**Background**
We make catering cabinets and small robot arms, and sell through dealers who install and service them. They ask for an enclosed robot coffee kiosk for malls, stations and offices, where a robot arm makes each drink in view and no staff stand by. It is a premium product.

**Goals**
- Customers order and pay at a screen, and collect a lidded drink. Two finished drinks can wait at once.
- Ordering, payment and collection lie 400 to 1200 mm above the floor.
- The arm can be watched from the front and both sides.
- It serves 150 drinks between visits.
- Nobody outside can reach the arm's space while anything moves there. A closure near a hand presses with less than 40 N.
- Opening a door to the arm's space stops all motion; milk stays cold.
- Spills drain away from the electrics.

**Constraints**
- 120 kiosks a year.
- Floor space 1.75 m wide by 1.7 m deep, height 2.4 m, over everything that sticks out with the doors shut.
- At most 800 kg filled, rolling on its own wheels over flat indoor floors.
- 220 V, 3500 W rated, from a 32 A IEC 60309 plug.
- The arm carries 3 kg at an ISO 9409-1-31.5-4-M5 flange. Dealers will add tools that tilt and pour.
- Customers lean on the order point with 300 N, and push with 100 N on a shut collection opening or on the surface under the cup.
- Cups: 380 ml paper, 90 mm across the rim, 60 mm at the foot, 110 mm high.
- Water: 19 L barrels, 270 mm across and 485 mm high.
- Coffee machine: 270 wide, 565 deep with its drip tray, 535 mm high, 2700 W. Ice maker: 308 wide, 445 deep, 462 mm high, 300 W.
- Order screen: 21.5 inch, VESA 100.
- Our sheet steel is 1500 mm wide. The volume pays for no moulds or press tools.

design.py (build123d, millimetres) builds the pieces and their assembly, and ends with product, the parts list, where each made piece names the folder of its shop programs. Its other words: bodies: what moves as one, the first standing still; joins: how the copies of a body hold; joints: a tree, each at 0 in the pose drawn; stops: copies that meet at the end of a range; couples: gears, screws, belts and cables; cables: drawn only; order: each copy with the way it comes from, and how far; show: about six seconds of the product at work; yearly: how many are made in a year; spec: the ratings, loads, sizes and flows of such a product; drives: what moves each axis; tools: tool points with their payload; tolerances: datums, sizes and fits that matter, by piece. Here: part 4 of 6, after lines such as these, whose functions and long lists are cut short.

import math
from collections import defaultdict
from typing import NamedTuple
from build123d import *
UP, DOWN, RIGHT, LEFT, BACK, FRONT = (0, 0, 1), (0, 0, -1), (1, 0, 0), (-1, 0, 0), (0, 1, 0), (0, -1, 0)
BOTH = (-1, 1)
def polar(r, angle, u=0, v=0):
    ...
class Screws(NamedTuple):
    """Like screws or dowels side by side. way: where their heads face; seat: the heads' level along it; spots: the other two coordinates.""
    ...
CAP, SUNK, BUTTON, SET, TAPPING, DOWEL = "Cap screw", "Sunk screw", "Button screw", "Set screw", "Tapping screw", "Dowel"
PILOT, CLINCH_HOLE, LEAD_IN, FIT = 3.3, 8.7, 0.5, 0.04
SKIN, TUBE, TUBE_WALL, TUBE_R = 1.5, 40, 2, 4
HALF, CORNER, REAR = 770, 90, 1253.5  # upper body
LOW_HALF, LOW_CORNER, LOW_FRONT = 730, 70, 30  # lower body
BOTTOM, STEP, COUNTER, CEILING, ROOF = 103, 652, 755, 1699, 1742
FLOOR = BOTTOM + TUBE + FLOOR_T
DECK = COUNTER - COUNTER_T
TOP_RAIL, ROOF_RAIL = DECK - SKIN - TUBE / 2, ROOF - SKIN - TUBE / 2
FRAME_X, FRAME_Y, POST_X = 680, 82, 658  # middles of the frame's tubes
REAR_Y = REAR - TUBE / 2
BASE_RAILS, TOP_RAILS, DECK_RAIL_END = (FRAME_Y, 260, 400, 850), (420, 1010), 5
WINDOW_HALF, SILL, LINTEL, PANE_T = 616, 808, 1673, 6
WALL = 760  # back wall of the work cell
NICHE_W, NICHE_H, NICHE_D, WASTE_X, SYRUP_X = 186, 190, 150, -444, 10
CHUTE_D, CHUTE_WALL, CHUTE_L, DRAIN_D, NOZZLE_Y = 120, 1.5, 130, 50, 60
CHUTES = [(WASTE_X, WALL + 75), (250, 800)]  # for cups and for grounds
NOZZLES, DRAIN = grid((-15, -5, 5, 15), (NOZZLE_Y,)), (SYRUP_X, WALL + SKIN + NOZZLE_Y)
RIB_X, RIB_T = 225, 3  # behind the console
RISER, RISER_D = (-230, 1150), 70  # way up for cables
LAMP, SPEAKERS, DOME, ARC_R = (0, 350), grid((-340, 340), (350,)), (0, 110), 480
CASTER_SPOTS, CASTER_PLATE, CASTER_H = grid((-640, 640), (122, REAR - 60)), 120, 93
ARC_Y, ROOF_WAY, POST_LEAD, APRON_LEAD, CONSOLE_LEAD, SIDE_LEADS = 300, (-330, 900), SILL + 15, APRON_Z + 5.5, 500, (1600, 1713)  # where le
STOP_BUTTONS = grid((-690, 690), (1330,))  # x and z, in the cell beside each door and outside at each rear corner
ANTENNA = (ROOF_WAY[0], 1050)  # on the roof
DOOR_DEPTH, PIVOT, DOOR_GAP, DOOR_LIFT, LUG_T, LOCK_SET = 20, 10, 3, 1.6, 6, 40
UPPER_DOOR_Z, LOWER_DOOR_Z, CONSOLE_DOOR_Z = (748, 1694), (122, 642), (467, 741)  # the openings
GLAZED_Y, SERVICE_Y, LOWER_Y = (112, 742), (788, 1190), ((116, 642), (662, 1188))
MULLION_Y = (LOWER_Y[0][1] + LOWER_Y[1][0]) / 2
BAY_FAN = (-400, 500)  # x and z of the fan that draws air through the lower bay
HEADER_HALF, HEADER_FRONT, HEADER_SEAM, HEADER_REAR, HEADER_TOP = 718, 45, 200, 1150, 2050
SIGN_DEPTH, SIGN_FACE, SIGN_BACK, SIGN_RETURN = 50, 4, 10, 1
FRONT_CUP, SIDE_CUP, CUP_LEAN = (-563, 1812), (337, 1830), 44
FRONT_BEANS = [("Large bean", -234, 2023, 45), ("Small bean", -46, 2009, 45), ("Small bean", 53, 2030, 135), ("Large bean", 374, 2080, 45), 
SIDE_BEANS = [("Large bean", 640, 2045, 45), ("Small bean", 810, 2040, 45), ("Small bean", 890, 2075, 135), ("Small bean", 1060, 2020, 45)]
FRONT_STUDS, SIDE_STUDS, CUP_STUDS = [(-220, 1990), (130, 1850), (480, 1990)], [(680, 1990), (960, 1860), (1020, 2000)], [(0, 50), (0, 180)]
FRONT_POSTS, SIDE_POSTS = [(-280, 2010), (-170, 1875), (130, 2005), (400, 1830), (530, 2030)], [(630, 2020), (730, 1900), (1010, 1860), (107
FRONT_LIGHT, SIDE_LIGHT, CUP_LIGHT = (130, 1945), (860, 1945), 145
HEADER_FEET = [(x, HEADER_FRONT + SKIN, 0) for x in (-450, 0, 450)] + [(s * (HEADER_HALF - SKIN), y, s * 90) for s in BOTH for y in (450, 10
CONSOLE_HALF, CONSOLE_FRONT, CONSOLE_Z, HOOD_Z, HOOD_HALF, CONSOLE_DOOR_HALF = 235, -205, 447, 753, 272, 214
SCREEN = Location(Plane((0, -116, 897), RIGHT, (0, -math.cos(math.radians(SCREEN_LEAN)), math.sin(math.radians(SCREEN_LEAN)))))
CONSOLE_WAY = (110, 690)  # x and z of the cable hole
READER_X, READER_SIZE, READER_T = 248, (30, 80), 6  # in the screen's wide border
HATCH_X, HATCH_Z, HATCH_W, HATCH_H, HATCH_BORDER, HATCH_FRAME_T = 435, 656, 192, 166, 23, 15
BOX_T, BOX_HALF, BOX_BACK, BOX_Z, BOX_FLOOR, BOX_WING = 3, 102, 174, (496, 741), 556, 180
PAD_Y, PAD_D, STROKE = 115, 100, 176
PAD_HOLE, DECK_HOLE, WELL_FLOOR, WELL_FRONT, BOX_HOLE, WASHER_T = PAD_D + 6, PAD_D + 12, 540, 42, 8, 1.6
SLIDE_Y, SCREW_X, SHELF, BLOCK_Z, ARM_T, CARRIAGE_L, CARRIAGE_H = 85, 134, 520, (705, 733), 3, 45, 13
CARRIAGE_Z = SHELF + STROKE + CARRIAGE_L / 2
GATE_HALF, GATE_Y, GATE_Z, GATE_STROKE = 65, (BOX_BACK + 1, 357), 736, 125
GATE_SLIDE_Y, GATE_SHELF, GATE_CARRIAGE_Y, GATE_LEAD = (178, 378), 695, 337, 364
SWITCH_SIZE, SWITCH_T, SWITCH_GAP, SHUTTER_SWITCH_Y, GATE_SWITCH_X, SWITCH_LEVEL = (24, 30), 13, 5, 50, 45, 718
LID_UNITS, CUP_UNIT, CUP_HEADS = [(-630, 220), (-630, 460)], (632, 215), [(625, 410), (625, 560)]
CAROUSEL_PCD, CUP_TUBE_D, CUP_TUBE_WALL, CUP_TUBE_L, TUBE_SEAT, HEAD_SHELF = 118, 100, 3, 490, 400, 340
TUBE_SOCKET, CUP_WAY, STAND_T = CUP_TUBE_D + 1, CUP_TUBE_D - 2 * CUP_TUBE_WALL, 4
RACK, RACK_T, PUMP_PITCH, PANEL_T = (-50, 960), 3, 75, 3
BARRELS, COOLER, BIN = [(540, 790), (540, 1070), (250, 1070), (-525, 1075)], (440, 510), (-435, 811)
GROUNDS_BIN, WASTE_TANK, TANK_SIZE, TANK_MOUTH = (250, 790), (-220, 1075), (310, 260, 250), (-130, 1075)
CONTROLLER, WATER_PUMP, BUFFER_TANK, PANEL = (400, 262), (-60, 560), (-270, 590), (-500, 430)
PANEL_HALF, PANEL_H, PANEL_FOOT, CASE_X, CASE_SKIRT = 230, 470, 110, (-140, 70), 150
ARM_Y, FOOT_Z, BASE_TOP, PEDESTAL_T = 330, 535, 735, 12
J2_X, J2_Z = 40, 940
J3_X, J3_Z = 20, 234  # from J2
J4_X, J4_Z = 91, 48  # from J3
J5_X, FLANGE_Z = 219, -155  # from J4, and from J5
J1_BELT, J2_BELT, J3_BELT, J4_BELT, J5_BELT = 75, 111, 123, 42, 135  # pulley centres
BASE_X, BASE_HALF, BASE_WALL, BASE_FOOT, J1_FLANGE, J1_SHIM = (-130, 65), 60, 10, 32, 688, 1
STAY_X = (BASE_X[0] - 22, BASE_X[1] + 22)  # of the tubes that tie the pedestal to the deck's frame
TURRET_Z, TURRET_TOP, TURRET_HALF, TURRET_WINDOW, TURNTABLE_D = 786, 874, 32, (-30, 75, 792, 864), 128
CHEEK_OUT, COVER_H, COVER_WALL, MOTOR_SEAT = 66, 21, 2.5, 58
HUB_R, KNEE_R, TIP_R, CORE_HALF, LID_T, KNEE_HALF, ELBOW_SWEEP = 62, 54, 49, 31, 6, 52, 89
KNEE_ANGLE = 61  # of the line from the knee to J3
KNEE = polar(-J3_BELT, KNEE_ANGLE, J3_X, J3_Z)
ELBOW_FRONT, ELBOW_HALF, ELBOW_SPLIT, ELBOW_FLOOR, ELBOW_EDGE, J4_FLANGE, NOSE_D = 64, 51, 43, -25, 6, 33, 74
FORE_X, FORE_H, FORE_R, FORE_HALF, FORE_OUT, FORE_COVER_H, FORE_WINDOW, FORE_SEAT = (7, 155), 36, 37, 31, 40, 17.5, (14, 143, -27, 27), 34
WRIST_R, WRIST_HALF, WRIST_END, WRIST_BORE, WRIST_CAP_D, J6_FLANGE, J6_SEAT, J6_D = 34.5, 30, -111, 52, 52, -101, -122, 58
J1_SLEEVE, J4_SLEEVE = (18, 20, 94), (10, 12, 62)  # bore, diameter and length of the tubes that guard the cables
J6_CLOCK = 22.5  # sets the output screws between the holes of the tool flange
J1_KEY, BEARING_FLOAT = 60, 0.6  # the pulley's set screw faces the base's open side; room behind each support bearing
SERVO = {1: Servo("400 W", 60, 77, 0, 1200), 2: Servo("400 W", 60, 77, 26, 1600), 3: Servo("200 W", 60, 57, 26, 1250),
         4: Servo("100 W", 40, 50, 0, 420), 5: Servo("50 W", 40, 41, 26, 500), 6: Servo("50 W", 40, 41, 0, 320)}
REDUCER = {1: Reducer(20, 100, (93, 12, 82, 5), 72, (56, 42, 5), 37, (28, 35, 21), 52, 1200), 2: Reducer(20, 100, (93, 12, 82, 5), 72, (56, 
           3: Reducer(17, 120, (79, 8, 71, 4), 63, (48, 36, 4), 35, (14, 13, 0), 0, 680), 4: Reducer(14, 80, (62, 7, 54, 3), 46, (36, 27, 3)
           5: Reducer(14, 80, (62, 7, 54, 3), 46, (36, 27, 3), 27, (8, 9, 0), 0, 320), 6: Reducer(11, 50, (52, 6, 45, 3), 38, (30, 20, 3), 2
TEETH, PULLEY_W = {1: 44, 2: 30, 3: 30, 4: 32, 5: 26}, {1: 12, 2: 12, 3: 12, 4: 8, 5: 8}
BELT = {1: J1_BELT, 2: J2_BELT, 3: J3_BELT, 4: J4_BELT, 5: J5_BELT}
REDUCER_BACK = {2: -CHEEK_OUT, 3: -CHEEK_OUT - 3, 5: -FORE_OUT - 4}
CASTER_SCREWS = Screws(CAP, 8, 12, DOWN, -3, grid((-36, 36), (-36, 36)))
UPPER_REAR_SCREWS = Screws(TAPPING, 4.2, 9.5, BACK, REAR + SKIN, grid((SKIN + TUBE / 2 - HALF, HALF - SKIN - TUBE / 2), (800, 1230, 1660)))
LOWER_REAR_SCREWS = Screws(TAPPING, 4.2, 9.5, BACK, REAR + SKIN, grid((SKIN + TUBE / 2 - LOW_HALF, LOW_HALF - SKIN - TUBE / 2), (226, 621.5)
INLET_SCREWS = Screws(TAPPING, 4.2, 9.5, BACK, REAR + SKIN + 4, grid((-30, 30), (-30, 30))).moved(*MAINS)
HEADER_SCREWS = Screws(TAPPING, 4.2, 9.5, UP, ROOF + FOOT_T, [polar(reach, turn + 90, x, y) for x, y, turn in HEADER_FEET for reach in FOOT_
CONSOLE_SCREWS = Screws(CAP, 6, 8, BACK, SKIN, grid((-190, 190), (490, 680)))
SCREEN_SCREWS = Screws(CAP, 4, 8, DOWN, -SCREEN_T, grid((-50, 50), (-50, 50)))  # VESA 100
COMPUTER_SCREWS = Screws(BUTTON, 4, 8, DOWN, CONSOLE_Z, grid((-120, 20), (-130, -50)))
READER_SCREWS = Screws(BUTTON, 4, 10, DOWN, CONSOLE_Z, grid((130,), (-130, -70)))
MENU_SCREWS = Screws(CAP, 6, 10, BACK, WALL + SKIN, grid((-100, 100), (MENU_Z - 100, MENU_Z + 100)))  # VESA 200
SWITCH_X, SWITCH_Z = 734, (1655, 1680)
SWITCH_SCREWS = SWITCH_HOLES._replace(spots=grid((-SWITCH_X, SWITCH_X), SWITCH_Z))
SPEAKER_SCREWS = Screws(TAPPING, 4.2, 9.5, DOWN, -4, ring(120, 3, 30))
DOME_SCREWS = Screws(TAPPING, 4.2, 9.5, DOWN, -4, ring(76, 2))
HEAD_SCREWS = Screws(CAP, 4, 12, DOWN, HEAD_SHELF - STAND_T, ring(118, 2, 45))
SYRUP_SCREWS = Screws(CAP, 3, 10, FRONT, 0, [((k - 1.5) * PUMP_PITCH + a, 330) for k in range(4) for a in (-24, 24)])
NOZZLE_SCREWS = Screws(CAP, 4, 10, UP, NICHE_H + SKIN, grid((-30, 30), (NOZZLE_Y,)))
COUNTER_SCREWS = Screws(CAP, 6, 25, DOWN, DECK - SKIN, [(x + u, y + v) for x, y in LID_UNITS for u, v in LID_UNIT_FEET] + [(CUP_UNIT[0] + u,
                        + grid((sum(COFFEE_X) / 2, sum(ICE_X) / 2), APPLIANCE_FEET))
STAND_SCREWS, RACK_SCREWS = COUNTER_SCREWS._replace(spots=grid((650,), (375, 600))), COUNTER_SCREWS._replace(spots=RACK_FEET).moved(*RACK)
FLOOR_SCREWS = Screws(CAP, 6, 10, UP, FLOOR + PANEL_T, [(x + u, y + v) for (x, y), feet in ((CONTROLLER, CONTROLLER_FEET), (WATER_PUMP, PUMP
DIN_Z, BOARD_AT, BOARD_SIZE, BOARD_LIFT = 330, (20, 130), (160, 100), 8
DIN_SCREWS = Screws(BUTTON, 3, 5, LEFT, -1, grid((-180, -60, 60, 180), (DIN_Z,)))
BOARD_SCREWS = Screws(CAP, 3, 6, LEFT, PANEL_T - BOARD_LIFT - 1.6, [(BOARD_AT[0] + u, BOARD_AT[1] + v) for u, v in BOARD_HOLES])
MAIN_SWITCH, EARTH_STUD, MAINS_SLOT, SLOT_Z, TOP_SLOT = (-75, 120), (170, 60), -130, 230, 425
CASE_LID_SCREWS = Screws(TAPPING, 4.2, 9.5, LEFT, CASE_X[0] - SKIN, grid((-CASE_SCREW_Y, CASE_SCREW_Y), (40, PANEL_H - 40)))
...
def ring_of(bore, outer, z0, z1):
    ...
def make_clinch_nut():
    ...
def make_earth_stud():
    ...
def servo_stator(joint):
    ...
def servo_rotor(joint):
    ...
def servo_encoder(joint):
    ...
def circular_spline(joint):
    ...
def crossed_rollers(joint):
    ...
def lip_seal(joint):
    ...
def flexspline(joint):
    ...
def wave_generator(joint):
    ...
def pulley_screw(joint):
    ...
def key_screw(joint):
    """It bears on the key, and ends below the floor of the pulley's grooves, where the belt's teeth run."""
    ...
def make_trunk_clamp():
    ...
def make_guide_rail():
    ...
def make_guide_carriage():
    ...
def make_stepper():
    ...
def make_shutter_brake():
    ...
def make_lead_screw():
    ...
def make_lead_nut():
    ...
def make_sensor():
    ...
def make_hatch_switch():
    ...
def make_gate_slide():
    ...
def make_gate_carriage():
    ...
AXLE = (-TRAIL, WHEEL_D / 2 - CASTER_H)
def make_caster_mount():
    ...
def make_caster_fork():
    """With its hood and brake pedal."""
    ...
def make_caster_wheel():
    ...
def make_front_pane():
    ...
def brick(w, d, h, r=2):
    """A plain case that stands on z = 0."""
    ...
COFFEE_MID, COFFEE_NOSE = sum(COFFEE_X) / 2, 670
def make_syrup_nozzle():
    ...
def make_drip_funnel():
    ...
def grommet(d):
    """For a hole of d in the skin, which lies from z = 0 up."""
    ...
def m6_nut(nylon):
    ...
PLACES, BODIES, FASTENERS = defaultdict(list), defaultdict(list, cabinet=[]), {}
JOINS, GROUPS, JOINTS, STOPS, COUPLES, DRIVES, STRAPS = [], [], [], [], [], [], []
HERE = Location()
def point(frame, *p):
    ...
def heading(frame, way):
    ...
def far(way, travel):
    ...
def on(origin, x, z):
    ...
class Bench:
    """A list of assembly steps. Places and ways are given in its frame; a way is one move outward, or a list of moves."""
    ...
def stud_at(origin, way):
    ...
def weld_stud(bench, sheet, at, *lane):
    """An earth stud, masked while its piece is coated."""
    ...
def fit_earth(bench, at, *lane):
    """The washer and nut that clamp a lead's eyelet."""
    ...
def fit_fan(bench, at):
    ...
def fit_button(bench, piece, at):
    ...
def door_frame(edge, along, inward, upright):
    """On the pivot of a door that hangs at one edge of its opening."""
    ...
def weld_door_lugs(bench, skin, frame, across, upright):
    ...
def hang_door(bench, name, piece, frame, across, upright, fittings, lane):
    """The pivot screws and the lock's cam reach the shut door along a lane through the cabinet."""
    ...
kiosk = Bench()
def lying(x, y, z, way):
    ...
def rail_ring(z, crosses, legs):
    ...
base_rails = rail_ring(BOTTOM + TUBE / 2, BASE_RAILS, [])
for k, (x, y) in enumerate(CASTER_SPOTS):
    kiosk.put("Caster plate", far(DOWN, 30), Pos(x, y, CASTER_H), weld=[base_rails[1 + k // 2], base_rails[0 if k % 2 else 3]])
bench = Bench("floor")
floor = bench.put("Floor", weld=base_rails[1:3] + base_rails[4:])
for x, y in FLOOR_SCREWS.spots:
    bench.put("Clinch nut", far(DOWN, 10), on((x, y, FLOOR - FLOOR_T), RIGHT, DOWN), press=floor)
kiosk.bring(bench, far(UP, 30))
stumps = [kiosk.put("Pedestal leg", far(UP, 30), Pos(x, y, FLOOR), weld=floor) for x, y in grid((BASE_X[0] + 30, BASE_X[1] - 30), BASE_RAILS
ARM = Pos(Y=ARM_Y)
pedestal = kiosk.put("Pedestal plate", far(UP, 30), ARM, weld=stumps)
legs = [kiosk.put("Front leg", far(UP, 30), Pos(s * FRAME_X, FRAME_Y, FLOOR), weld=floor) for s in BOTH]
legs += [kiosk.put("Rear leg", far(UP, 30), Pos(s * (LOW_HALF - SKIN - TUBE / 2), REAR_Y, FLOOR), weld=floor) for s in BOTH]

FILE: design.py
top_rails = rail_ring(TOP_RAIL, TOP_RAILS, legs)
for x in STAY_X:
    kiosk.put("Pedestal stay", far(BACK, 60), Pos(x, TOP_RAILS[0], FOOT_Z), weld=[pedestal, top_rails[3]])
deck_rails = [kiosk.put("Deck rail", far(UP, 60), lying(s * RIB_X, DECK_RAIL_END, TOP_RAIL, BACK), weld=top_rails[3]) for s in BOTH]
lower_front = kiosk.put("Lower front", far(FRONT, 120), weld=floor)
DOORS, OUT_BEHIND = [], (None, REAR + 100, None)
for s, hand in zip(BOTH, ("left", "right")):
    sill = kiosk.put("Sill", (s * 60, 0, 0), Pos(X=FRAME_X + TUBE / 2 if s > 0 else SKIN - LOW_HALF), weld=base_rails[1 + (s > 0)])
    mullion = kiosk.put("Mullion", (s * 80, 0, 0), Pos(Y=MULLION_Y) * Rot(Z=90 - 90 * s), weld=[floor, top_rails[1 + (s > 0)]])
    bench = Bench(hand + " lower side")
    skin = bench.put("Lower side", at=Pos(X=s * (LOW_HALF - SKIN / 2) - SKIN / 2), weld=[lower_front, floor, legs[2 + (s > 0)], sill, mullion])
    for across, k, end in ((LOWER_Y[0], 0, "front"), (LOWER_Y[1], 1, "rear")):
        frame = door_frame((s * LOW_HALF, across[k]), (BACK, FRONT)[k], (-s, 0, 0), LOWER_DOOR_Z)
        DOORS.append((f"{hand} {end} door", "Lower door", frame, across, LOWER_DOOR_Z, weld_door_lugs(bench, skin, frame, across, LOWER_DOOR_Z), [(s * 620, None, None), OUT_BEHIND]))
    JOINS.extend([fittings[2], mullion, "weld"] for *_, fittings, lane in DOORS[-2:])
    kiosk.bring(bench, (s * 60, 0, 0))
    kiosk.put("Ledge", (s * 120, 0, 0), Pos(Z=STEP + SKIN * (s < 0)) * Rot(Y=180 * (s < 0)), weld=skin)
deck = kiosk.put("Deck", far(UP, 30), weld=top_rails[1:] + deck_rails)
front_posts = [kiosk.put("Front post", far(UP, 30), Pos(s * POST_X, SKIN + TUBE / 2, DECK) * Rot(Z=180), weld=deck) for s in BOTH]

rear_posts = [kiosk.put("Rear post", far(UP, 30), Pos(s * (HALF - SKIN - TUBE / 2), REAR_Y, DECK), weld=deck) for s in BOTH]
rear_beam = kiosk.put("Rear rail", far(UP, 60), lying(SKIN - LOW_HALF, REAR_Y, ROOF_RAIL, RIGHT), weld=rear_posts)
front_beam = kiosk.put("Roof beam", far(UP, 60), lying(TUBE / 2 - POST_X, SKIN + TUBE / 2, ROOF_RAIL, RIGHT), weld=front_posts)
roof_rails = [kiosk.put("Roof rail", far(UP, 60), lying(s * POST_X, SKIN + TUBE, ROOF_RAIL, BACK), weld=[post, rear_beam]) for s, post in zip(BOTH, front_posts)]
wall_beam = kiosk.put("Roof beam", far(UP, 60), lying(TUBE / 2 - POST_X, WALL, ROOF_RAIL, RIGHT), weld=roof_rails)
wall = kiosk.put("Back wall", far(RIGHT, 1600), weld=wall_beam)
kiosk.put("Waste niche", far(BACK, 100), Pos(WASTE_X, WALL + SKIN, COUNTER), weld=wall)
SYRUP_NICHE = Pos(SYRUP_X, WALL + SKIN, COUNTER)
kiosk.put("Syrup niche", far(BACK, 100), SYRUP_NICHE, weld=wall)
ceiling = kiosk.put("Ceiling", far(RIGHT, 1600), weld=[*roof_rails, wall])
rim = kiosk.put("Apron rim", far(FRONT, 60), weld=lower_front)
ribs = [kiosk.put("Apron rib", far(FRONT, 60), Pos(X=s * RIB_X), weld=[lower_front, rail]) for s, rail in zip(BOTH, deck_rails)]
fascia = kiosk.put("Fascia", far(FRONT, 150), weld=[*front_posts, deck, rim, *ribs])
roof_band = kiosk.put("Roof band", far(FRONT, 150), weld=[fascia, front_beam])
for s, hand in zip(BOTH, ("left", "right")):
    bench = Bench(hand + " upper side")
    skin = bench.put("Upper side", at=Pos(X=s * (HALF - SKIN / 2) - SKIN / 2), weld=[fascia, deck, wall, rear_posts[s > 0], f"Ledge-{1 + (s > 0)}"])
    for across, k, kind in ((GLAZED_Y, 0, "glazed"), (SERVICE_Y, 1, "service")):
        frame = door_frame((s * HALF, across[k]), (BACK, FRONT)[k], (-s, 0, 0), UPPER_DOOR_Z)
        lane = [(s * 620, None, None), OUT_BEHIND] if k else [(None, None, 900), (COFFEE_MID, None, None), OUT_BEHIND]
        DOORS.append((f"{hand} {kind} door", f"{hand.title()} {kind} door", frame, across, UPPER_DOOR_Z, weld_door_lugs(bench, skin, frame, across, UPPER_DOOR_Z), lane))
    kiosk.bring(bench, (s * 60, 0, 0))
roof = kiosk.put("Roof", far(UP, 30), weld=[roof_band, "Upper side-1", "Upper side-2", rear_beam])

# ---- Earth studs: for the six doors with mains behind them, the rear panels and the shell itself
HINGE_STUDS, LEG_X, POST_OUT, POST_FACE = {}, LOW_HALF - SKIN - TUBE / 2, HALF - SKIN - TUBE / 2, REAR - TUBE
for k, (s, hand) in enumerate(zip(BOTH, ("left", "right"))):
    for door_name, tube, x, y, upright, way in (("front", legs[k], FRAME_X, FRAME_Y + TUBE / 2, LOWER_DOOR_Z, BACK), ("rear", legs[2 + k], LEG_X, POST_FACE, LOWER_DOOR_Z, FRONT),
                                                ("service", rear_posts[k], POST_OUT, POST_FACE, UPPER_DOOR_Z, FRONT)):
        HINGE_STUDS[f"{hand} {door_name} door"] = weld_stud(kiosk, tube, stud_at((s * x, y, sum(upright) / 2), way), (s * 620, None, None), OUT_BEHIND)
REAR_STUDS = [weld_stud(kiosk, tube, stud_at((TUBE / 2 - x, REAR_Y - 8, z), RIGHT)) for tube, x, z in ((rear_posts[0], POST_OUT, 950), (legs[2], LEG_X, 560))]
SHELL_STUD = weld_stud(kiosk, floor, Pos(PANEL[0] - 90, PANEL[1] + 120, FLOOR))
for at in (*HINGE_STUDS.values(), *REAR_STUDS, SHELL_STUD):
    fit_earth(kiosk, at, (math.copysign(620, at.position.X), None, None), OUT_BEHIND)

# ---- Casters, counter and pane
for k, ((x, y), turn) in enumerate(zip(CASTER_SPOTS, (0, 180, 0, 180)), 1):
    at, swivel, axle = Pos(x, y, CASTER_H), f"caster {k} swivel", f"caster {k} wheel"
    mount, fork, wheel = kiosk.unit(far(DOWN, 30), ("Caster mount", at, None), ("Caster fork", at * Rot(Z=turn), swivel), ("Caster wheel", at * Rot(Z=turn), axle))
    kiosk.screw(CASTER_SCREWS, at)
    kiosk.joint(swivel, "hinge", "cabinet", point(at, 0, 0, -12), UP, holds_by=[mount, fork])
    kiosk.joint(axle, "hinge", swivel, point(at * Rot(Z=turn), AXLE[0], 0, AXLE[1]), heading(Rot(Z=turn), BACK), holds_by=[fork, wheel])
for s in BOTH:
    kiosk.put("Grommet 16", [far(DOWN, 40), (-s * 60, 0, 0), far(BACK, 1300)], Pos(s * POST_X, SKIN + TUBE / 2, DECK - SKIN), snap=deck)
kiosk.put("Grommet 20", far(UP, 20), on((*ROOF_WAY, ROOF), RIGHT, DOWN), snap=roof)
kiosk.put("Grommet 40", far(FRONT, 20), on((CONSOLE_WAY[0], 0, CONSOLE_WAY[1]), RIGHT, BACK), snap=fascia)
kiosk.put("Nozzle block", [far(DOWN, 10), far(FRONT, 150)], SYRUP_NICHE)
kiosk.screw(NOZZLE_SCREWS, SYRUP_NICHE)
for x, y in NOZZLES:
    kiosk.put("Syrup nozzle", far(UP, 30), SYRUP_NICHE * Pos(x, y, NICHE_H))
counter = kiosk.put("Counter", far(BACK, 1300), glue=deck)  # silicone
kiosk.put("Drip funnel", [far(UP, 45), far(FRONT, 150)], Pos(*DRAIN, COUNTER), glue=counter)  # silicone
kiosk.put("Front pane", [far(BACK, 200), far(LEFT, 1500)], glue=fascia)  # on a bed of silicone, whose thickness is left out

# ---- Pickup hatches: a lift and a shutter each, on like slides, and a gate between the hatch and the work cell
OTHER_SIDE = Pos(Y=2 * SLIDE_Y) * Rot(Z=180)
for s, hand in zip(BOTH, ("left", "right")):
    frame = Pos(X=s * HATCH_X)
    bench = Bench(hand + " hatch", frame)
    box = bench.put("Lift box")
    sump = bench.put("Lift floor", far(FRONT, 180), weld=box)  # TIG, tight all round
    bench.put("Gate shelf", far(BACK, 30), weld=box)
    slides = ((hand + " lift", HERE, "Lift arm"), (hand + " shutter", OTHER_SIDE, "Shutter arm"))
    shelves = [bench.put("Motor shelf", heading(at, far(RIGHT, 30)), at, weld=box) for name, at, arm in slides]
    for (name, at, arm), shelf in zip(slides, shelves):
        spindle, out = at * Pos(SCREW_X, SLIDE_Y), heading(at, far(RIGHT, 30))
        rail, carriage = bench.unit(out, ("Guide rail", at, None), ("Guide carriage", at, name))
        bench.screw(RAIL_SCREWS, at)
        bench.put("Sensor", out, at * on(SENSOR_SCREW.planes[0].origin, BACK, RIGHT))
        bench.screw(SENSOR_SCREW, at)
        braked = "shutter" in name
        parts = ("Shutter stepper", "Shutter screw", "Shutter nut", "Shutter brake") if braked else ("Stepper", "Lead screw", "Lead nut")
        motor, screw, nut, *_ = bench.unit(far(DOWN, 260), *zip(parts, (at, spindle, at, at), (None, name + " screw", name, None)))
        bench.screw(STEPPER_SCREWS, at)
        bench.put("Nut block", far(UP, 50), at, name)
        bench.screw(BLOCK_SCREWS, at, name)
        carrier = bench.put(arm, far(UP, 160), body=name)
        bench.screw(NUT_SCREWS, at, name)
        bench.joint(name, "slide", "cabinet", point(at, BOX_HALF + 6, SLIDE_Y, CARRIAGE_Z), DOWN, range=[-0.5, STROKE])
        bench.joint(name + " screw", "hinge", "cabinet", point(spindle, 0, 0, SHELF), UP)
        COUPLES.append({"follows": name + " screw", "drive": name, "ratio": 360 / 8, "between": [screw, nut], "unit": True})
        DRIVES.append({"joint": name, "by": [motor, screw], "rated": 22 if braked else 60, "peak": 28 if braked else 90, "speed": 80, "brake": braked})
        STOPS.extend([{"joint": name, "at": STROKE, "between": [carriage, shelf]}, {"joint": name, "at": -0.5, "between": [carriage, deck]}])
    bench.put("Shutter", far(FRONT, 20), body=hand + " shutter")
    bench.screw(SHUTTER_SCREWS, body=hand + " shutter")
    bench.put("Cup sensor", far(BACK, 20), on(CUP_SENSOR_SCREW.planes[0].origin, LEFT, BACK))
    bench.screw(CUP_SENSOR_SCREW)
    bench.put("Drip funnel", [far(UP, 80), far(FRONT, 50)], Pos(0, PAD_Y, WELL_FLOOR), glue=sump)  # silicone
    gate = hand + " gate"
    case, carriage = bench.unit(far(UP, 60), ("Gate slide", HERE, None), ("Gate carriage", HERE, gate))
    bench.screw(GATE_SLIDE_SCREWS)
    for screws, across in ((SHUTTER_SWITCH_SCREWS, BACK), (GATE_SWITCH_SCREWS, RIGHT)):
        bench.put("Hatch switch", far(DOWN, 40), on((screws.planes[0].origin + screws.planes[1].origin) / 2, across, screws.way))
        bench.screw(screws)
    plate = bench.put("Gate", far(UP, 20), body=gate)
    bench.screw(GATE_SCREWS, body=gate)
    half = SWITCH_SIZE[1] / 2
    bench.put("Hatch magnet", far(LEFT, 40), on((SHUTTER_SWITCH_SCREWS.seat - SWITCH_GAP, SHUTTER_SWITCH_Y, BLOCK_Z[1] - half), BACK, LEFT), hand + " shutter", glue=carrier)
    bench.put("Hatch magnet", far(RIGHT, 40), on((GATE_SWITCH_X, GATE_SWITCH_SCREWS.seat + SWITCH_GAP + GATE_STROKE, GATE_Z - half), RIGHT, BACK), gate, glue=plate)
    bench.joint(gate, "slide", "cabinet", (0, GATE_CARRIAGE_Y, GATE_SHELF + 19), FRONT, range=[0, GATE_STROKE], after={hand + " lift": STROKE})
    DRIVES.append({"joint": gate, "by": [case, carriage], "rated": 22, "peak": 28, "speed": 100})
    from_behind = [far(BACK, 100), far(DOWN, 60), far(BACK, 1200)]
    reveal = kiosk.put("Hatch reveal", from_behind, frame, glue=fascia)
    kiosk.put("Shutter guide", from_behind, frame, glue=reveal)
    kiosk.bring(bench, [far(BACK, 18), far(DOWN, 60), far(BACK, 1300)])  # raised on to a 0.5 feeler under the deck, and centred by a plug in the counter's hole
    kiosk.unit(far(BACK, 20), *[("Box washer", frame * Location(plane.offset(-WASHER_T)), None) for plane in BOX_SCREWS.planes])
    kiosk.screw(BOX_SCREWS, frame)
    kiosk.put("Cup pad", [far(UP, 60), far(BACK, 100), (s * 450, 0, 0)], frame * Pos(Y=PAD_Y), hand + " lift")
    kiosk.screw(PAD_SCREWS, frame, hand + " lift")
    kiosk.put("Hatch frame", far(FRONT, 30), frame, glue=fascia)

# ---- The arm, built on the bench from the base out
UPPER = ARM * Pos(J2_X, 0, J2_Z)
ELBOW = UPPER * Pos(J3_X, 0, J3_Z)
FOREARM = ELBOW * Pos(J4_X, 0, J4_Z)
WRIST = FOREARM * Pos(X=J5_X)
ALONG_ARM = (math.cos(math.radians(KNEE_ANGLE)), 0, math.sin(math.radians(KNEE_ANGLE)))
CARRIER = {1: "cabinet", 2: "J1", 3: "J2", 4: "J3", 5: "J4", 6: "J5"}
REDUCER_AT = {1: on((0, 0, BASE_TOP), (*polar(1, 30), 0), UP), 2: on((J2_X, REDUCER_BACK[2], J2_Z), UP, BACK), 3: on((J3_X, REDUCER_BACK[3], J3_Z), ALONG_ARM, BACK),
              4: on((ELBOW_FRONT, 0, J4_Z), BACK, RIGHT), 5: on((J5_X, REDUCER_BACK[5], 0), RIGHT, BACK), 6: on((0, 0, J6_SEAT), RIGHT, DOWN)}
SERVO_AT = {1: Pos(-J1_BELT, 0, J1_FLANGE), 2: on((J2_X, -MOTOR_SEAT, J2_Z - J2_BELT), RIGHT, FRONT), 3: on((KNEE[0], -MOTOR_SEAT, KNEE[1]), ALONG_ARM, FRONT),
            4: on((J4_FLANGE, 0, J4_Z - J4_BELT), BACK, RIGHT), 5: on((J5_X - J5_BELT, -FORE_SEAT, 0), RIGHT, FRONT), 6: on((0, 0, J6_FLANGE), RIGHT, DOWN)}
# The size 20 reducer bears 52 N m at full speed, as on J1, and 64 as a mean load, as J2 sees it when it holds the arm out.
AXES = {1: ([-175, 175], 52, 107, 176), 2: ([-55, 125], 64, 107, 176), 3: ([-115, 55], 31, 70, 148),  # range from the parked pose, rated and peak N m, degrees a second
        4: ([-175, 175], 10, 30, 237), 5: ([-210, 30], 8, 23, 237), 6: ([-180, 180], 3.5, 8.3, 400)}


def rotor_body(j):
    return f"J{j} rotor" if j in BELT else f"J{j} wave"


def fit_reducer(bench, j, way):
    at, name = REDUCER_AT[j], f"J{j}"
    case, rollers, seal, cup, wave = bench.unit(way, *[(f"{name} {part}", at, CARRIER[j]) for part in ("circular spline", "crossed rollers", "lip seal")], (name + " flexspline", at * Rot(Z=-J6_CLOCK * (j == 6)), name), (name + " wave generator", at * Rot(Z=J1_KEY * (j == 1)), name + " wave"))
    span, rated, peak, speed = AXES[j]
    bench.joint(name, "hinge", CARRIER[j], point(at, 0, 0, REDUCER[j].length - 9), heading(at, UP), range=span)
    bench.joint(name + " wave", "hinge", CARRIER[j], point(at, 0, 0, 1), heading(at, UP))
    COUPLES.append({"follows": name + " wave", "drive": name, "ratio": -REDUCER[j].ratio, "between": [wave, cup], "unit": True})
    DRIVES.append({"joint": name, "by": [name + " stator-1", name + " rotor-1"], "rated": rated, "peak": peak, "speed": speed, "brake": bool(SERVO[j].brake)})


def fit_servo(bench, j, way):
    at, servo, name = SERVO_AT[j], SERVO[j], f"J{j}"
    brake = [(name + " brake", at * Pos(Z=-servo.stator), CARRIER[j])] * bool(servo.brake)
    bench.unit(way, (name + " stator", at, CARRIER[j]), (name + " rotor", at, rotor_body(j)), *brake, (name + " encoder", at * Pos(Z=-servo.stator - servo.brake), CARRIER[j]))
    bench.screw(MOTOR_SCREWS[j], body=CARRIER[j])
    if j in BELT:
        bench.joint(rotor_body(j), "hinge", CARRIER[j], point(at, 0, 0, -4), heading(at, UP))
        wheel_at = at * Pos(Z=servo.shaft[1] - PULLEY_W[j])
        bench.put(pulley_name(j, True), heading(at, far(UP, 20)), wheel_at, rotor_body(j))
        bench.screw(pulley_screw(j), wheel_at, rotor_body(j), heading(at, far(BACK, 20)))


def pulley_name(j, on_motor):
    return f"Motor pulley {TEETH[j]}T" if on_motor else f"Reducer pulley {TEETH[j]}T bore {REDUCER[j].shaft[0]}"


def fit_belt(bench, j, way):
    small = pulley_name(j, True)
    driver, at = f"{small}-{len(PLACES[small])}", REDUCER_AT[j] * Pos(Z=-REDUCER[j].shaft[1])
    if REDUCER[j].spigot:
        at *= Rot(Z=J1_KEY * (j == 1))
        wheel = bench.put(pulley_name(j, False), way, at, f"J{j} wave")
        bench.screw(key_screw(j), at, f"J{j} wave", heading(at, far(RIGHT, 60)))
    else:
        wheel = bench.put(pulley_name(j, False), way, at, f"J{j} wave", press=f"J{j} wave generator-1")
    axis, toward = Vector(heading(at, UP)), SERVO_AT[j].position - at.position
    band = bench.put(f"J{j} belt", "wound", on(at.position + axis * PULLEY_W[j] / 8, toward - axis * toward.dot(axis), axis), CARRIER[j])  # an endless belt, laid on slack and tensioned at the motor
    COUPLES.append({"follows": f"J{j} rotor", "drive": f"J{j} wave", "between": [driver, wheel], "belt": band})


def link(frame, body):
    bench = Bench(frame=frame, body=body)
    bench.steps = arm.steps
    return bench


def close_fork(bench, j, title, bearing, at, journal, screws):
    """The support bearing, the far cheek, the belt and both covers of a pitch joint."""
    bench.unit(far(BACK, 20), (bearing + " inner", at, f"J{j}"), (bearing + " outer", at, None), press=journal)
    bench.put(title + " far cheek", far(BACK, 70))
    bench.screw(screws.mirrored())
    bench.put(f"Cable bush {19 if j < 5 else 14}", far(BACK, 50), at * Pos(Z=7 + LEAD_IN), f"J{j}", press=journal)
    if screw := CLAMP_SCREWS.get(title.lower()):
        bench.put("Cable clamp", far(BACK, 20), on(screw.planes[0].offset(-1).origin, (Rot(Y=-COVER_LEAN[title.lower()]) * Pos(X=1 if j == 3 else -1)).position, BACK))
        bench.screw(screw)
    fit_belt(bench, j, far(FRONT, 20))
    for side, way, fixing in (("near", FRONT, COVER_SCREWS[title.lower()]), ("far", BACK, COVER_SCREWS[title.lower()].mirrored())):
        bench.put(f"{title} {side} cover", far(way, 30), Rot(Y=-COVER_LEAN[title.lower()]))
        bench.screw(fixing)


arm = Bench("arm", ARM)
arm.put("Arm base")
arm.put("Trunk clamp", far(FRONT, 90))
arm.screw(TRUNK_SCREW)
fit_reducer(arm, 1, far(UP, 60))
arm.screw(CASE_SCREWS[1])
bench = Bench("J1 motor", ARM)
bench.put("J1 motor bracket")
fit_servo(bench, 1, far(DOWN, 80))
arm.bring(bench, far(FRONT, 130))
arm.put("J1 shim", far(FRONT, 130))
arm.screw(J1_BRACKET_SCREWS)
fit_belt(arm, 1, [far(DOWN, 15), far(FRONT, 100)])
arm.put("Arm socket", far(LEFT, 30))
arm.screw(SOCKET_SCREWS)
BATTERY = (25, -25, FOOT_SCREWS.seat)
arm.put("Encoder battery", far(FRONT, 80), Pos(*BATTERY), glue="Arm base-1")
for s, screws in ((-1, BASE_COVER_SCREWS), (1, BASE_COVER_SCREWS.mirrored())):
    arm.put("Base cover", (0, s * 20, 0), Pos(Y=s * (BASE_HALF + SKIN / 2) + SKIN / 2))
    arm.screw(screws)

turret, upper, elbow, forearm, wrist = link(ARM, "J1"), link(UPPER, "J2"), link(ELBOW, "J3"), link(FOREARM, "J4"), link(WRIST, "J5")
turret.screw(OUTPUT_PINS[1], press="J1 flexspline-1")
table = turret.put("Turntable", far(UP, 40))
turret.put("J1 cable sleeve", far(UP, 110), Pos(Z=TURRET_Z + 3 - J1_SLEEVE[2]), press=table)
core = turret.put("Turret core", far(UP, 20))
turret.screw(OUTPUT_SCREWS[1], way=[far(UP, 30), far(FRONT, 70)])
for pins in (TURRET_PINS, TURRET_PINS.mirrored()):
    turret.screw(pins, press=core)
turret.put("Turret near cheek", far(FRONT, 30))
turret.screw(TURRET_SCREWS)
fit_reducer(turret, 2, far(FRONT, 60))
turret.screw(CASE_SCREWS[2])
fit_servo(turret, 2, far(BACK, 130))
upper.screw(OUTPUT_PINS[2], press="J2 flexspline-1")
core = upper.put("Upper arm core", far(BACK, 110))
upper.screw(OUTPUT_SCREWS[2], way=far(BACK, 70))
for pins in (KNEE_PINS, KNEE_PINS.mirrored()):
    upper.screw(pins, press=core)
lid = upper.put("Shoulder lid", far(BACK, 60))
upper.screw(SHOULDER_LID_SCREWS)
close_fork(turret, 2, "Turret", "Bearing 6805", on((J2_X, TURRET_HALF, J2_Z), RIGHT, BACK), lid, TURRET_SCREWS)

upper.put("Upper arm near cheek", far(FRONT, 70))
upper.screw(KNEE_SCREWS)
fit_reducer(upper, 3, far(FRONT, 60))
upper.screw(CASE_SCREWS[3])
fit_servo(upper, 3, far(BACK, 130))
elbow.screw(OUTPUT_PINS[3], press="J3 flexspline-1")
housing = elbow.put("Elbow housing", far(BACK, 110))
elbow.screw(OUTPUT_SCREWS[3], way=far(BACK, 90))
fit_reducer(elbow, 4, far(RIGHT, 40))
elbow.put("Elbow nose", far(RIGHT, 40), Pos(Z=J4_Z))
elbow.screw(CASE_SCREWS[4])
bench = Bench("J4 motor", ELBOW, "J3")
bench.put("J4 motor bracket")
fit_servo(bench, 4, far(LEFT, 80))
elbow.bring(bench, far(BACK, 80))
elbow.screw(J4_BRACKET_SCREWS, way=far(BACK, 80))
fit_belt(elbow, 4, [far(LEFT, 9), far(BACK, 70)])
elbow.screw(ELBOW_PINS, press=housing)
lid = elbow.put("Elbow lid", far(BACK, 30))
elbow.screw(ELBOW_LID_SCREWS)
close_fork(upper, 3, "Upper arm", "Bearing 6805", on((J3_X, KNEE_HALF, J3_Z), RIGHT, BACK), lid, KNEE_SCREWS)

forearm.screw(OUTPUT_PINS[4], press="J4 flexspline-1")
flange = forearm.put("Roll flange", far(RIGHT, 20))
forearm.put("J4 cable sleeve", far(RIGHT, 80), on((FORE_X[0] + 3 - J4_SLEEVE[2], 0, 0), BACK, RIGHT), press=flange)
core = forearm.put("Forearm core", far(RIGHT, 20))
forearm.screw(OUTPUT_SCREWS[4], way=[far(RIGHT, 24), far(FRONT, 70)])
for pins in (FORE_PINS, FORE_PINS.mirrored()):
    forearm.screw(pins, press=core)
forearm.put("Forearm near cheek", far(FRONT, 30))
forearm.screw(FORE_SCREWS)
fit_reducer(forearm, 5, far(FRONT, 50))
forearm.screw(CASE_SCREWS[5])
fit_servo(forearm, 5, far(BACK, 100))
wrist.screw(OUTPUT_PINS[5], press="J5 flexspline-1")
wrist.put("Wrist housing", far(BACK, 70))
wrist.screw(OUTPUT_SCREWS[5], way=far(BACK, 60))
cap = wrist.put("Wrist cap", far(BACK, 20))
wrist.screw(WRIST_CAP_SCREWS)
close_fork(forearm, 5, "Forearm", "Bearing 6804", on((J5_X, FORE_HALF, 0), RIGHT, BACK), cap, FORE_SCREWS)

bench = Bench("J6 drive", WRIST, "J5")
bench.put("J6 housing")
fit_servo(bench, 6, far(UP, 30))
fit_reducer(bench, 6, far(DOWN, 50))
bench.screw(CASE_SCREWS[6], way=far(DOWN, 40))
bench.screw(HUB_SCREW, REDUCER_AT[6], rotor_body(6), far(LEFT, 30))  # the hub has slid on by hand, and the key carries the torque
bench.screw(OUTPUT_PINS[6], body="J6", press="J6 flexspline-1")
flange = bench.put("Tool flange", far(DOWN, 20), body="J6")
bench.screw(OUTPUT_SCREWS[6], body="J6")
wrist.bring(bench, far(DOWN, 80))
wrist.screw(SPIGOT_SCREW)
wrist.screw(SPIGOT_SCREW.mirrored())
tool = link(WRIST, "J6")
tool.screw(TOOL_PIN, press=flange)
adapter = tool.put("Fork adapter", far(DOWN, 20))
tool.screw(TOOL_SCREWS)
tool.screw(FORK_PINS, press=adapter)
tool.put("Cup fork", [far(RIGHT, 5), far(DOWN, 40)])
tool.screw(FORK_SCREWS)

kiosk.screw(FOOT_PINS, ARM, press=pedestal)
kiosk.bring(arm, [far(UP, 260), far(LEFT, 1400)])
for s, x in zip(BOTH, FOOT_X):
    kiosk.screw(FOOT_SCREWS._replace(spots=[spot for spot in FOOT_SCREWS.spots if spot[0] == x]), ARM, way=[far(UP, 35), (s * 36, 0, 0), far(BACK, 1050)])
for s in BOTH:
    kiosk.put("Collar half", (s * 150, 0, 0), ARM * Rot(Z=90 - 90 * s), glue=counter)  # a bead of silicone, which is cut to take the arm out

# ---- Console
console = Bench("console")
back = console.put("Console back")
for x, z in CONSOLE_SCREWS.spots:
    console.put("Clinch nut", far(FRONT, 10), on((x, -SKIN, z), RIGHT, FRONT), press=back)
box = console.put("Console box", far(FRONT, 30), weld=back)
console.put("Console floor", far(DOWN, 20), weld=[box, back])
across = (-CONSOLE_DOOR_HALF, CONSOLE_DOOR_HALF)
frame = door_frame((-CONSOLE_DOOR_HALF, CONSOLE_FRONT), RIGHT, BACK, CONSOLE_DOOR_Z)
fittings = weld_door_lugs(console, box, frame, across, CONSOLE_DOOR_Z)
hood_floor = console.put("Hood floor", far(FRONT, 220), weld=box)
cheeks = [console.put("Hood cheek", (s * 20, 0, 0), Pos(X=s * (HOOD_HALF - SKIN / 2) - SKIN / 2), weld=[hood_floor, back]) for s in BOTH]
OUTWARD = heading(SCREEN, far(UP, 60))
console.put("Screen tray", OUTWARD, SCREEN, weld=cheeks)
console.unit(OUTWARD, ("Touchscreen", SCREEN, None), ("Touch panel", SCREEN * Pos(Z=-2), None), ("Card reader", SCREEN * Pos(READER_X, 0, -READER_T), None))
console.screw(SCREEN_SCREWS, SCREEN)
for piece, screws in (("Computer", COMPUTER_SCREWS), ("Payment unit", READER_SCREWS)):
    console.put(piece, [far(UP, 40), far(FRONT, 220)])
    console.screw(screws)
for s in BOTH:
    console.put("Console light", far(FRONT, 20), Pos(s * (CONSOLE_HALF - 10), CONSOLE_FRONT, 480), glue=box)
hang_door(console, "console door", "Console door", frame, across, CONSOLE_DOOR_Z, fittings, [(0, None, None), (None, 100, None)])
kiosk.bring(console, far(FRONT, 60))
kiosk.screw(CONSOLE_SCREWS)

# ---- Ceiling, switches, display, dispensers, doors and appliances
UNDER_CEILING = [far(DOWN, 200), far(BACK, 70), far(LEFT, 1400)]
kiosk.put("Ceiling lamp", UNDER_CEILING, Pos(*LAMP, CEILING), snap=ceiling)
for piece, screws, spot in (*(("Speaker", SPEAKER_SCREWS, spot) for spot in SPEAKERS), ("Dome camera", DOME_SCREWS, DOME)):
    kiosk.put(piece, UNDER_CEILING, Pos(*spot, CEILING))
    kiosk.screw(screws, Pos(*spot, CEILING), way=UNDER_CEILING)
for s in BOTH:
    kiosk.put("Ceiling arc", UNDER_CEILING, Pos(0, ARC_Y, CEILING - 5 * (s < 0)) * Rot(Y=180 * (s < 0)), glue=ceiling)
    kiosk.put("Door switch", far(FRONT, 30), Pos(X=s * SWITCH_X))
kiosk.screw(SWITCH_SCREWS)
for x, z in STOP_BUTTONS:
    fit_button(kiosk, "Stop button", on((x, WALL, z), RIGHT, FRONT))
kiosk.unit(far(FRONT, 60), ("Menu display", HERE, None), ("Menu panel", HERE, None))
kiosk.screw(MENU_SCREWS)
for name, (x, y), s in (("front lids", LID_UNITS[0], -1), ("rear lids", LID_UNITS[1], -1), ("cups", CUP_UNIT, 1)):
    bench, turn, drum = Bench(name, Pos(x, y, COUNTER)), Rot(Z=90 + 90 * s), name + " carousel"
    if s < 0:
        case, rotor, plate = bench.unit(None, ("Lid press", HERE, None), ("Lid carousel", turn, drum), ("Lid pad", HERE, name + " pad"))
        bench.joint(name + " pad", "slide", "cabinet", (-45, 0, 98), UP, range=[0, 80])
        DRIVES.append({"joint": name + " pad", "by": [case, plate], "rated": 80, "peak": 120, "speed": 40})
    else:
        case, rotor = bench.unit(None, ("Cup dispenser", HERE, None), ("Cup carousel", turn, drum))
    spots = [turn * Rot(Z=a) * Pos(CAROUSEL_PCD / 2, 0, TUBE_SEAT) for a in (0, 120, 240)]
    tubes = [bench.put("Cup tube", far(UP, 40), at, drum, rests=rotor) for at in spots]
    bench.put("Tube crown", far(UP, 20), turn * Pos(Z=TUBE_SEAT + CUP_TUBE_L), drum, glue=tubes)
    bench.put("Tall stack" if name == "front lids" else "Short stack", far(UP, 520), spots[0], drum, rests=rotor)
    bench.joint(drum, "hinge", "cabinet", (0, 0, 360), UP)
    DRIVES.append({"joint": drum, "by": [case, rotor], "rated": 1, "peak": 2, "speed": 30})
    kiosk.bring(bench, [far(BACK, 20), (s * 300, 0, 0)])

def bolt_down(screws, t):
    """Screws from under the deck, and lock nuts on a foot of thickness t."""
    kiosk.screw(screws, way=UNDER_DECK)
    for x, y in screws.spots:
        kiosk.put("Lock nut", far(UP, 15), Pos(x, y, COUNTER + t))


UNDER_DECK = [far(DOWN, 150), far(BACK, 1200)]
bench = Bench("single dispensers")
bench.put("Head stand")
for (x, y), pile in zip(CUP_HEADS, ("Short stack", "Tall stack")):
    at = Pos(x, y, COUNTER)
    head = bench.put("Cup head", far(UP, 60), at)
    bench.screw(HEAD_SCREWS, at)
    tube = bench.put("Cup tube", far(UP, 40), at * Pos(Z=TUBE_SEAT), rests=head)
    bench.put(pile, far(UP, 520), at * Pos(Z=TUBE_SEAT), rests=head)
    bench.put("Tube cap", far(UP, 20), at * Pos(Z=TUBE_SEAT + CUP_TUBE_L), rests=tube)
kiosk.bring(bench, far(RIGHT, 300))
bolt_down(STAND_SCREWS, STAND_T)
for door_at in DOORS:
    hang_door(kiosk, *door_at)
ON_COUNTER = Pos(Z=COUNTER)
kiosk.unit(far(BACK, 700), *[(piece, ON_COUNTER, None) for piece in ("Coffee machine", "Coffee screen", "Coffee spout", "Drip tray", "Bean hopper")])
kiosk.put("Ice maker", far(BACK, 600), ON_COUNTER)
kiosk.screw(COUNTER_SCREWS, way=UNDER_DECK)
RACK_AT = Pos(*RACK, COUNTER)
bench = Bench("syrup pumps", RACK_AT)
bench.put("Syrup rack")
for k in range(4):
    bench.put("Syrup pump", far(BACK, 30), Pos((k - 1.5) * PUMP_PITCH, 0, SYRUP_SCREWS.spots[0][1]))
bench.screw(SYRUP_SCREWS)
kiosk.bring(bench, far(BACK, 400))
bolt_down(RACK_SCREWS, RACK_T)
for k in range(4):
    kiosk.put("Syrup bottle", far(BACK, 300), RACK_AT * Pos((k - 1.5) * PUMP_PITCH, 110), rests=counter)

# ---- Electrical case
PANEL_AT = Pos(*PANEL, FLOOR)
BOARD = PANEL_AT * on((PANEL_T - BOARD_LIFT, *BOARD_AT), FRONT, LEFT)
DIN_MODULES = {"Router": (-192, 25, 83, 74), "Breaker": (-159, 36, 85, 72), "Mains terminals": (-109, 60, 60, 48), "Contactor": (-54, 45, 80, 88), "Safety relay": (-7, 45, 99, 112),
               "Drive contactor": (40, 45, 80, 88), "Fuse block": (96, 63, 125, 114), "Power supply": (170, 70, 130, 125)}  # place along the rail, width, height, depth
bench = Bench("electrics", PANEL_AT)
panel = bench.put("Electrical panel")
stud = weld_stud(bench, panel, stud_at((0, *EARTH_STUD), LEFT))
case = bench.put("Electrical case", far(UP, PANEL_H + 10), weld=panel)
bench.put("Case roof", far(UP, 20), Pos(Z=PANEL_H), weld=case)
fit_earth(bench, stud)
for y, z in BOARD_SCREWS.spots:
    bench.put("Standoff", far(RIGHT, 20), on((PANEL_T, y, z), UP, LEFT), press=panel)
bench.put("IO board", far(LEFT, 160), PANEL_AT.inverse() * BOARD)
bench.screw(BOARD_SCREWS)
rail = bench.put("DIN rail", far(LEFT, 160))
bench.screw(DIN_SCREWS)
fit_button(bench, "Main switch", on((MAIN_SWITCH[0], -PANEL_HALF - SKIN, MAIN_SWITCH[1]), RIGHT, FRONT))
for piece, (y, *size) in DIN_MODULES.items():
    bench.put(piece, far(LEFT, 300), Pos(0, y, DIN_Z), snap=rail)
bench.put("Case lid", far(LEFT, 30))
bench.screw(CASE_LID_SCREWS)
kiosk.bring(bench, [far(UP, 15), far(BACK, 1100)])
kiosk.put("Riser sleeve", far(UP, 50), Pos(*RISER, COUNTER), glue=counter)  # silicone

# ---- Controller, milk, water and waste
kiosk.put("Arm controller", far(BACK, 1000), Pos(*CONTROLLER, FLOOR))
kiosk.put("Water pump", far(BACK, 900), Pos(*WATER_PUMP, FLOOR))
kiosk.screw(FLOOR_SCREWS)
for spot in CHUTES:
    kiosk.put("Waste chute", [far(DOWN, 70), far(BACK, 600)], Pos(*spot, COUNTER - CHUTE_L), glue=counter)  # silicone
kiosk.put("Milk cooler", far(BACK, 900), Pos(*COOLER, FLOOR) * Rot(Z=90), rests=floor)  # its door opens out through the right front door
for piece, spots in (("Buffer tank", [BUFFER_TANK]), ("Waste bin", [BIN]), ("Grounds bin", [GROUNDS_BIN]), ("Waste tank", [WASTE_TANK]), ("Water barrel", BARRELS)):
    for spot in spots:
        kiosk.put(piece, far(BACK, 800), Pos(*spot, FLOOR), rests=floor)

# ---- Header, signs, lights and rear panels
header = Bench("header")
band = header.put("Header front")
wings = [header.put("Header side", (s * 20, 0, 0), Pos(X=s * (HEADER_HALF - SKIN / 2) - SKIN / 2), weld=band) for s in BOTH]
for x, y, turn in HEADER_FEET:
    header.put("Header foot", far(DOWN, 50), Pos(x, y, ROOF) * Rot(Z=turn), weld=wings[turn > 0] if turn else band)
kiosk.bring(header, far(UP, 30))
kiosk.screw(HEADER_SCREWS)
SIGN_LEADS = []
for out in (FRONT, RIGHT, LEFT):
    title, cup, studs, posts, beans, light = ("Front", FRONT_CUP, FRONT_STUDS, FRONT_POSTS, FRONT_BEANS, FRONT_LIGHT) if out == FRONT else ("Side", SIDE_CUP, SIDE_STUDS, SIDE_POSTS, SIDE_BEANS, SIDE_LIGHT)
    face = on((0, HEADER_FRONT, 0), RIGHT, FRONT) if out == FRONT else on((out[0] * HEADER_HALF, 0, 0), BACK, RIGHT)

    def layer(height, t):
        """The left sign is the right one with its layers turned about."""
        return face * Pos(Z=-height - t if out == LEFT else height)

    way = far(out, 70)
    plate = kiosk.put(title + " sign back", way, layer(0, SIGN_BACK))
    box = kiosk.put("Cup sign box", way, face * Pos(*cup) * Rot(Z=-CUP_LEAN) * Rot(Y=180 * (out == LEFT)))
    inside = far(out, -1), HEADER_FRONT + SKIN if out == FRONT else out[0] * (HEADER_HALF - SKIN)
    kiosk.screw(Screws(BUTTON, 4, 10, *inside, studs))
    kiosk.screw(Screws(TAPPING, 4.2, 13, *inside, cup_studs(cup)))
    kiosk.put(title + " sign light", way, layer(SIGN_BACK, 8) * Pos(*light), glue=plate)
    kiosk.put("Cup sign light", way, layer(2.4, 8) * Pos(*cup) * Rot(Z=-CUP_LEAN) * Pos(0, CUP_LIGHT), glue=box)
    SIGN_LEADS += [[point(layer(z, 0), *spot, 0) for z in (-30, depth)] for spot, depth in ((light, SIGN_BACK), (polar(CUP_LIGHT, 90 - CUP_LEAN, *cup), 2.4))]
    strip = kiosk.put(title + " sign wall", way, layer(0, SIGN_DEPTH), glue=plate)  # silicone, as is the light seal under the face
    posts = [kiosk.put("Sign post", way, layer(SIGN_BACK, SIGN_DEPTH - SIGN_BACK) * Pos(*spot), glue=plate) for spot in posts]
    splash = kiosk.put(title + " sign face", way, layer(SIGN_DEPTH, SIGN_FACE), glue=[strip, *posts])
    for piece, u, v, turn in beans:
        kiosk.put(piece, way, layer(SIGN_DEPTH + SIGN_FACE, 3) * Pos(u, v) * Rot(Z=turn), glue=splash)
    lid = kiosk.put("Cup sign face", way, layer(SIGN_DEPTH, SIGN_FACE) * Pos(*cup) * Rot(Z=-CUP_LEAN), glue=box)
    for piece in ("Cup sign sleeve", "Cup sign rim"):
        kiosk.put(piece, way, layer(SIGN_DEPTH + SIGN_FACE, SIGN_FACE) * Pos(*cup) * Rot(Z=-CUP_LEAN), glue=lid)
kiosk.put("Antenna", far(UP, 20), Pos(*ANTENNA, ROOF), glue=roof)
kiosk.put("Roof light", far(FRONT, 800), glue=roof_band)
kiosk.put("Apron light", far(DOWN, 460), glue=rim)
for s in BOTH:
    kiosk.put("Post light", far(FRONT, 20), Pos(s * POST_X, 0, SILL), glue=fascia)
    kiosk.put("Side light", (s * 20, 0, 0), Pos(s * HALF, WALL + 5, UPPER_DOOR_Z[0]) * Rot(Z=s * 90), glue=f"Upper side-{1 + (s > 0)}")
PANEL_STUDS = [stud_at((at.position.X + 88, REAR, at.position.Z), FRONT) for at in REAR_STUDS]
for piece, screws, at in zip(("Upper rear panel", "Lower rear panel"), (UPPER_REAR_SCREWS, LOWER_REAR_SCREWS), PANEL_STUDS):
    bench = Bench(piece.lower())
    fit_earth(bench, weld_stud(bench, bench.put(piece), at))
    if piece == "Lower rear panel":
        fit_fan(bench, on((BAY_FAN[0], REAR + SKIN - PIVOT, BAY_FAN[1]), LEFT, UP))
    else:
        for x, z in STOP_BUTTONS:
            fit_button(bench, "Stop button", on((x, REAR + SKIN, z), RIGHT, BACK))
    kiosk.bring(bench, far(BACK, 60))
    kiosk.screw(screws)
kiosk.put("Mains inlet", far(BACK, 40))
kiosk.screw(INLET_SCREWS)


def copies(name, piece):
    return [at * piece for at in PLACES[name]]


if __name__ == "__main__":
    assembly = Compound(children=[
        *copies("Rear rail", make_rear_rail()),  # Rear rail
        *copies("Side rail", make_side_rail()),  # Side rail
        *copies("Cross rail", make_cross_rail()),  # Cross rail
        *copies("Caster plate", make_caster_plate()),  # Caster plate
        *copies("Floor", make_floor()),  # Floor
        *copies("Clinch nut", make_clinch_nut()),  # Clinch nut
        *copies("Pedestal leg", make_pedestal_leg()),  # Pedestal leg
        *copies("Pedestal plate", make_pedestal_plate()),  # Pedestal plate
        *copies("Front leg", make_front_leg()),  # Front leg
        *copies("Rear leg", make_rear_leg()),  # Rear leg
        *copies("Pedestal stay", make_pedestal_stay()),  # Pedestal stay
        *copies("Deck rail", make_deck_rail()),  # Deck rail
        *copies("Sill", make_sill()),  # Sill
        *copies("Mullion", make_mullion()),  # Mullion
        *copies("Lower front", make_lower_front()),  # Lower front
        *copies("Lower side", make_lower_side()),  # Lower side
        *copies("Hinge lug", make_hinge_lug()),  # Hinge lug
        *copies("Keeper", make_keeper()),  # Keeper
        *copies("Ledge", make_ledge()),  # Ledge
        *copies("Deck", make_deck()),  # Deck
        *copies("Front post", make_front_post()),  # Front post
        *copies("Rear post", make_rear_post()),  # Rear post
        *copies("Roof beam", make_roof_beam()),  # Roof beam
        *copies("Roof rail", make_roof_rail()),  # Roof rail
        *copies("Back wall", make_back_wall()),  # Back wall
        *copies("Waste niche", make_waste_niche()),  # Waste niche
        *copies("Syrup niche", make_syrup_niche()),  # Syrup niche
        *copies("Ceiling", make_ceiling()),  # Ceiling
        *copies("Apron rim", make_apron_rim()),  # Apron rim
        *copies("Apron rib", make_apron_rib()),  # Apron rib
        *copies("Fascia", make_fascia()),  # Fascia
        *copies("Roof band", make_roof_band()),  # Roof band
        *copies("Upper side", make_upper_side()),  # Upper side
        *copies("Roof", make_roof()),  # Roof
        *copies("Earth stud", make_earth_stud()),  # Earth stud
        *copies("Serrated washer", ring_of(6.4, 11, 0, 0.7)),  # Serrated washer
        *copies("Earth nut", m6_nut(nylon=False)),  # Earth nut
        *copies("Caster mount", make_caster_mount()),  # Caster mount
        *copies("Caster fork", make_caster_fork()),  # Caster fork
        *copies("Caster wheel", make_caster_wheel()),  # Caster wheel
        *copies("Cap screw M8x12", fastener(CAP, 8, 12)),  # Cap screw M8x12
        *copies("Grommet 16", grommet(16)),  # Grommet 16
        *copies("Grommet 20", grommet(20)),  # Grommet 20
        *copies("Grommet 40", grommet(40)),  # Grommet 40
        *copies("Nozzle block", make_nozzle_block()),  # Nozzle block
        *copies("Cap screw M4x10", fastener(CAP, 4, 10)),  # Cap screw M4x10
        *copies("Syrup nozzle", make_syrup_nozzle()),  # Syrup nozzle
        *copies("Counter", make_counter()),  # Counter
        *copies("Drip funnel", make_drip_funnel()),  # Drip funnel
        *copies("Front pane", make_front_pane()),  # Front pane
        *copies("Lift box", make_lift_box()),  # Lift box
        *copies("Lift floor", make_lift_floor()),  # Lift floor
        *copies("Motor shelf", make_motor_shelf()),  # Motor shelf
        *copies("Guide rail", make_guide_rail()),  # Guide rail
        *copies("Guide carriage", make_guide_carriage()),  # Guide carriage
        *copies("Cap screw M3x6", fastener(CAP, 3, 6)),  # Cap screw M3x6
        *copies("Sensor", make_sensor()),  # Sensor
        *copies("Cup sensor", make_sensor()),  # Cup sensor
        *copies("Cap screw M3x12", fastener(CAP, 3, 12)),  # Cap screw M3x12
        *copies("Stepper", make_stepper()),  # Stepper
        *copies("Lead screw", make_lead_screw()),  # Lead screw
        *copies("Lead nut", make_lead_nut()),  # Lead nut
        *copies("Shutter stepper", make_stepper()),  # Shutter stepper
        *copies("Shutter screw", make_lead_screw()),  # Shutter screw
        *copies("Shutter nut", make_lead_nut()),  # Shutter nut
        *copies("Shutter brake", make_shutter_brake()),  # Shutter brake
        *copies("Nut block", make_nut_block()),  # Nut block
        *copies("Cap screw M3x35", fastener(CAP, 3, 35)),  # Cap screw M3x35
        *copies("Lift arm", make_lift_arm()),  # Lift arm
        *copies("Shutter arm", make_shutter_arm()),  # Shutter arm
        *copies("Shutter", make_shutter()),  # Shutter
        *copies("Cap screw M3x8", fastener(CAP, 3, 8)),  # Cap screw M3x8
        *copies("Hatch reveal", make_hatch_reveal()),  # Hatch reveal
        *copies("Shutter guide", make_shutter_guide()),  # Shutter guide
        *copies("Gate shelf", make_gate_shelf()),  # Gate shelf
        *copies("Gate slide", make_gate_slide()),  # Gate slide
        *copies("Gate carriage", make_gate_carriage()),  # Gate carriage
        *copies("Gate", make_gate()),  # Gate
        *copies("Button screw M3x8", fastener(BUTTON, 3, 8)),  # Button screw M3x8
        *copies("Hatch switch", make_hatch_switch()),  # Hatch switch
        *copies("Hatch magnet", brick(*SWITCH_SIZE, SWITCH_T)),  # Hatch magnet
        *copies("Box washer", ring_of(4.3, 12, 0, WASHER_T)),  # Box washer
        *copies("Tapping screw 4.2x9.5", fastener(TAPPING, 4.2, 9.5)),  # Tapping screw 4.2x9.5
        *copies("Cup pad", make_cup_pad()),  # Cup pad
        *copies("Sunk screw M4x22", fastener(SUNK, 4, 22)),  # Sunk screw M4x22
        *copies("Hatch frame", make_hatch_frame()),  # Hatch frame
        *copies("Arm base", make_arm_base()),  # Arm base
        *copies("Trunk clamp", make_trunk_clamp()),  # Trunk clamp
        *copies("Sunk screw M4x20", fastener(SUNK, 4, 20)),  # Sunk screw M4x20
        *copies("J1 circular spline", circular_spline(1)),  # J1 circular spline
        *copies("J1 crossed rollers", crossed_rollers(1)),  # J1 crossed rollers
        *copies("J1 lip seal", lip_seal(1)),  # J1 lip seal
        *copies("J1 flexspline", flexspline(1)),  # J1 flexspline
        *copies("J1 wave generator", wave_generator(1)),  # J1 wave generator
        *copies("Cap screw M5x25", fastener(CAP, 5, 25)),  # Cap screw M5x25
        *copies("J1 motor bracket", make_j1_motor_bracket()),  # J1 motor bracket
        *copies("J1 stator", servo_stator(1)),  # J1 stator
        *copies("J1 rotor", servo_rotor(1)),  # J1 rotor
        *copies("J1 encoder", servo_encoder(1)),  # J1 encoder
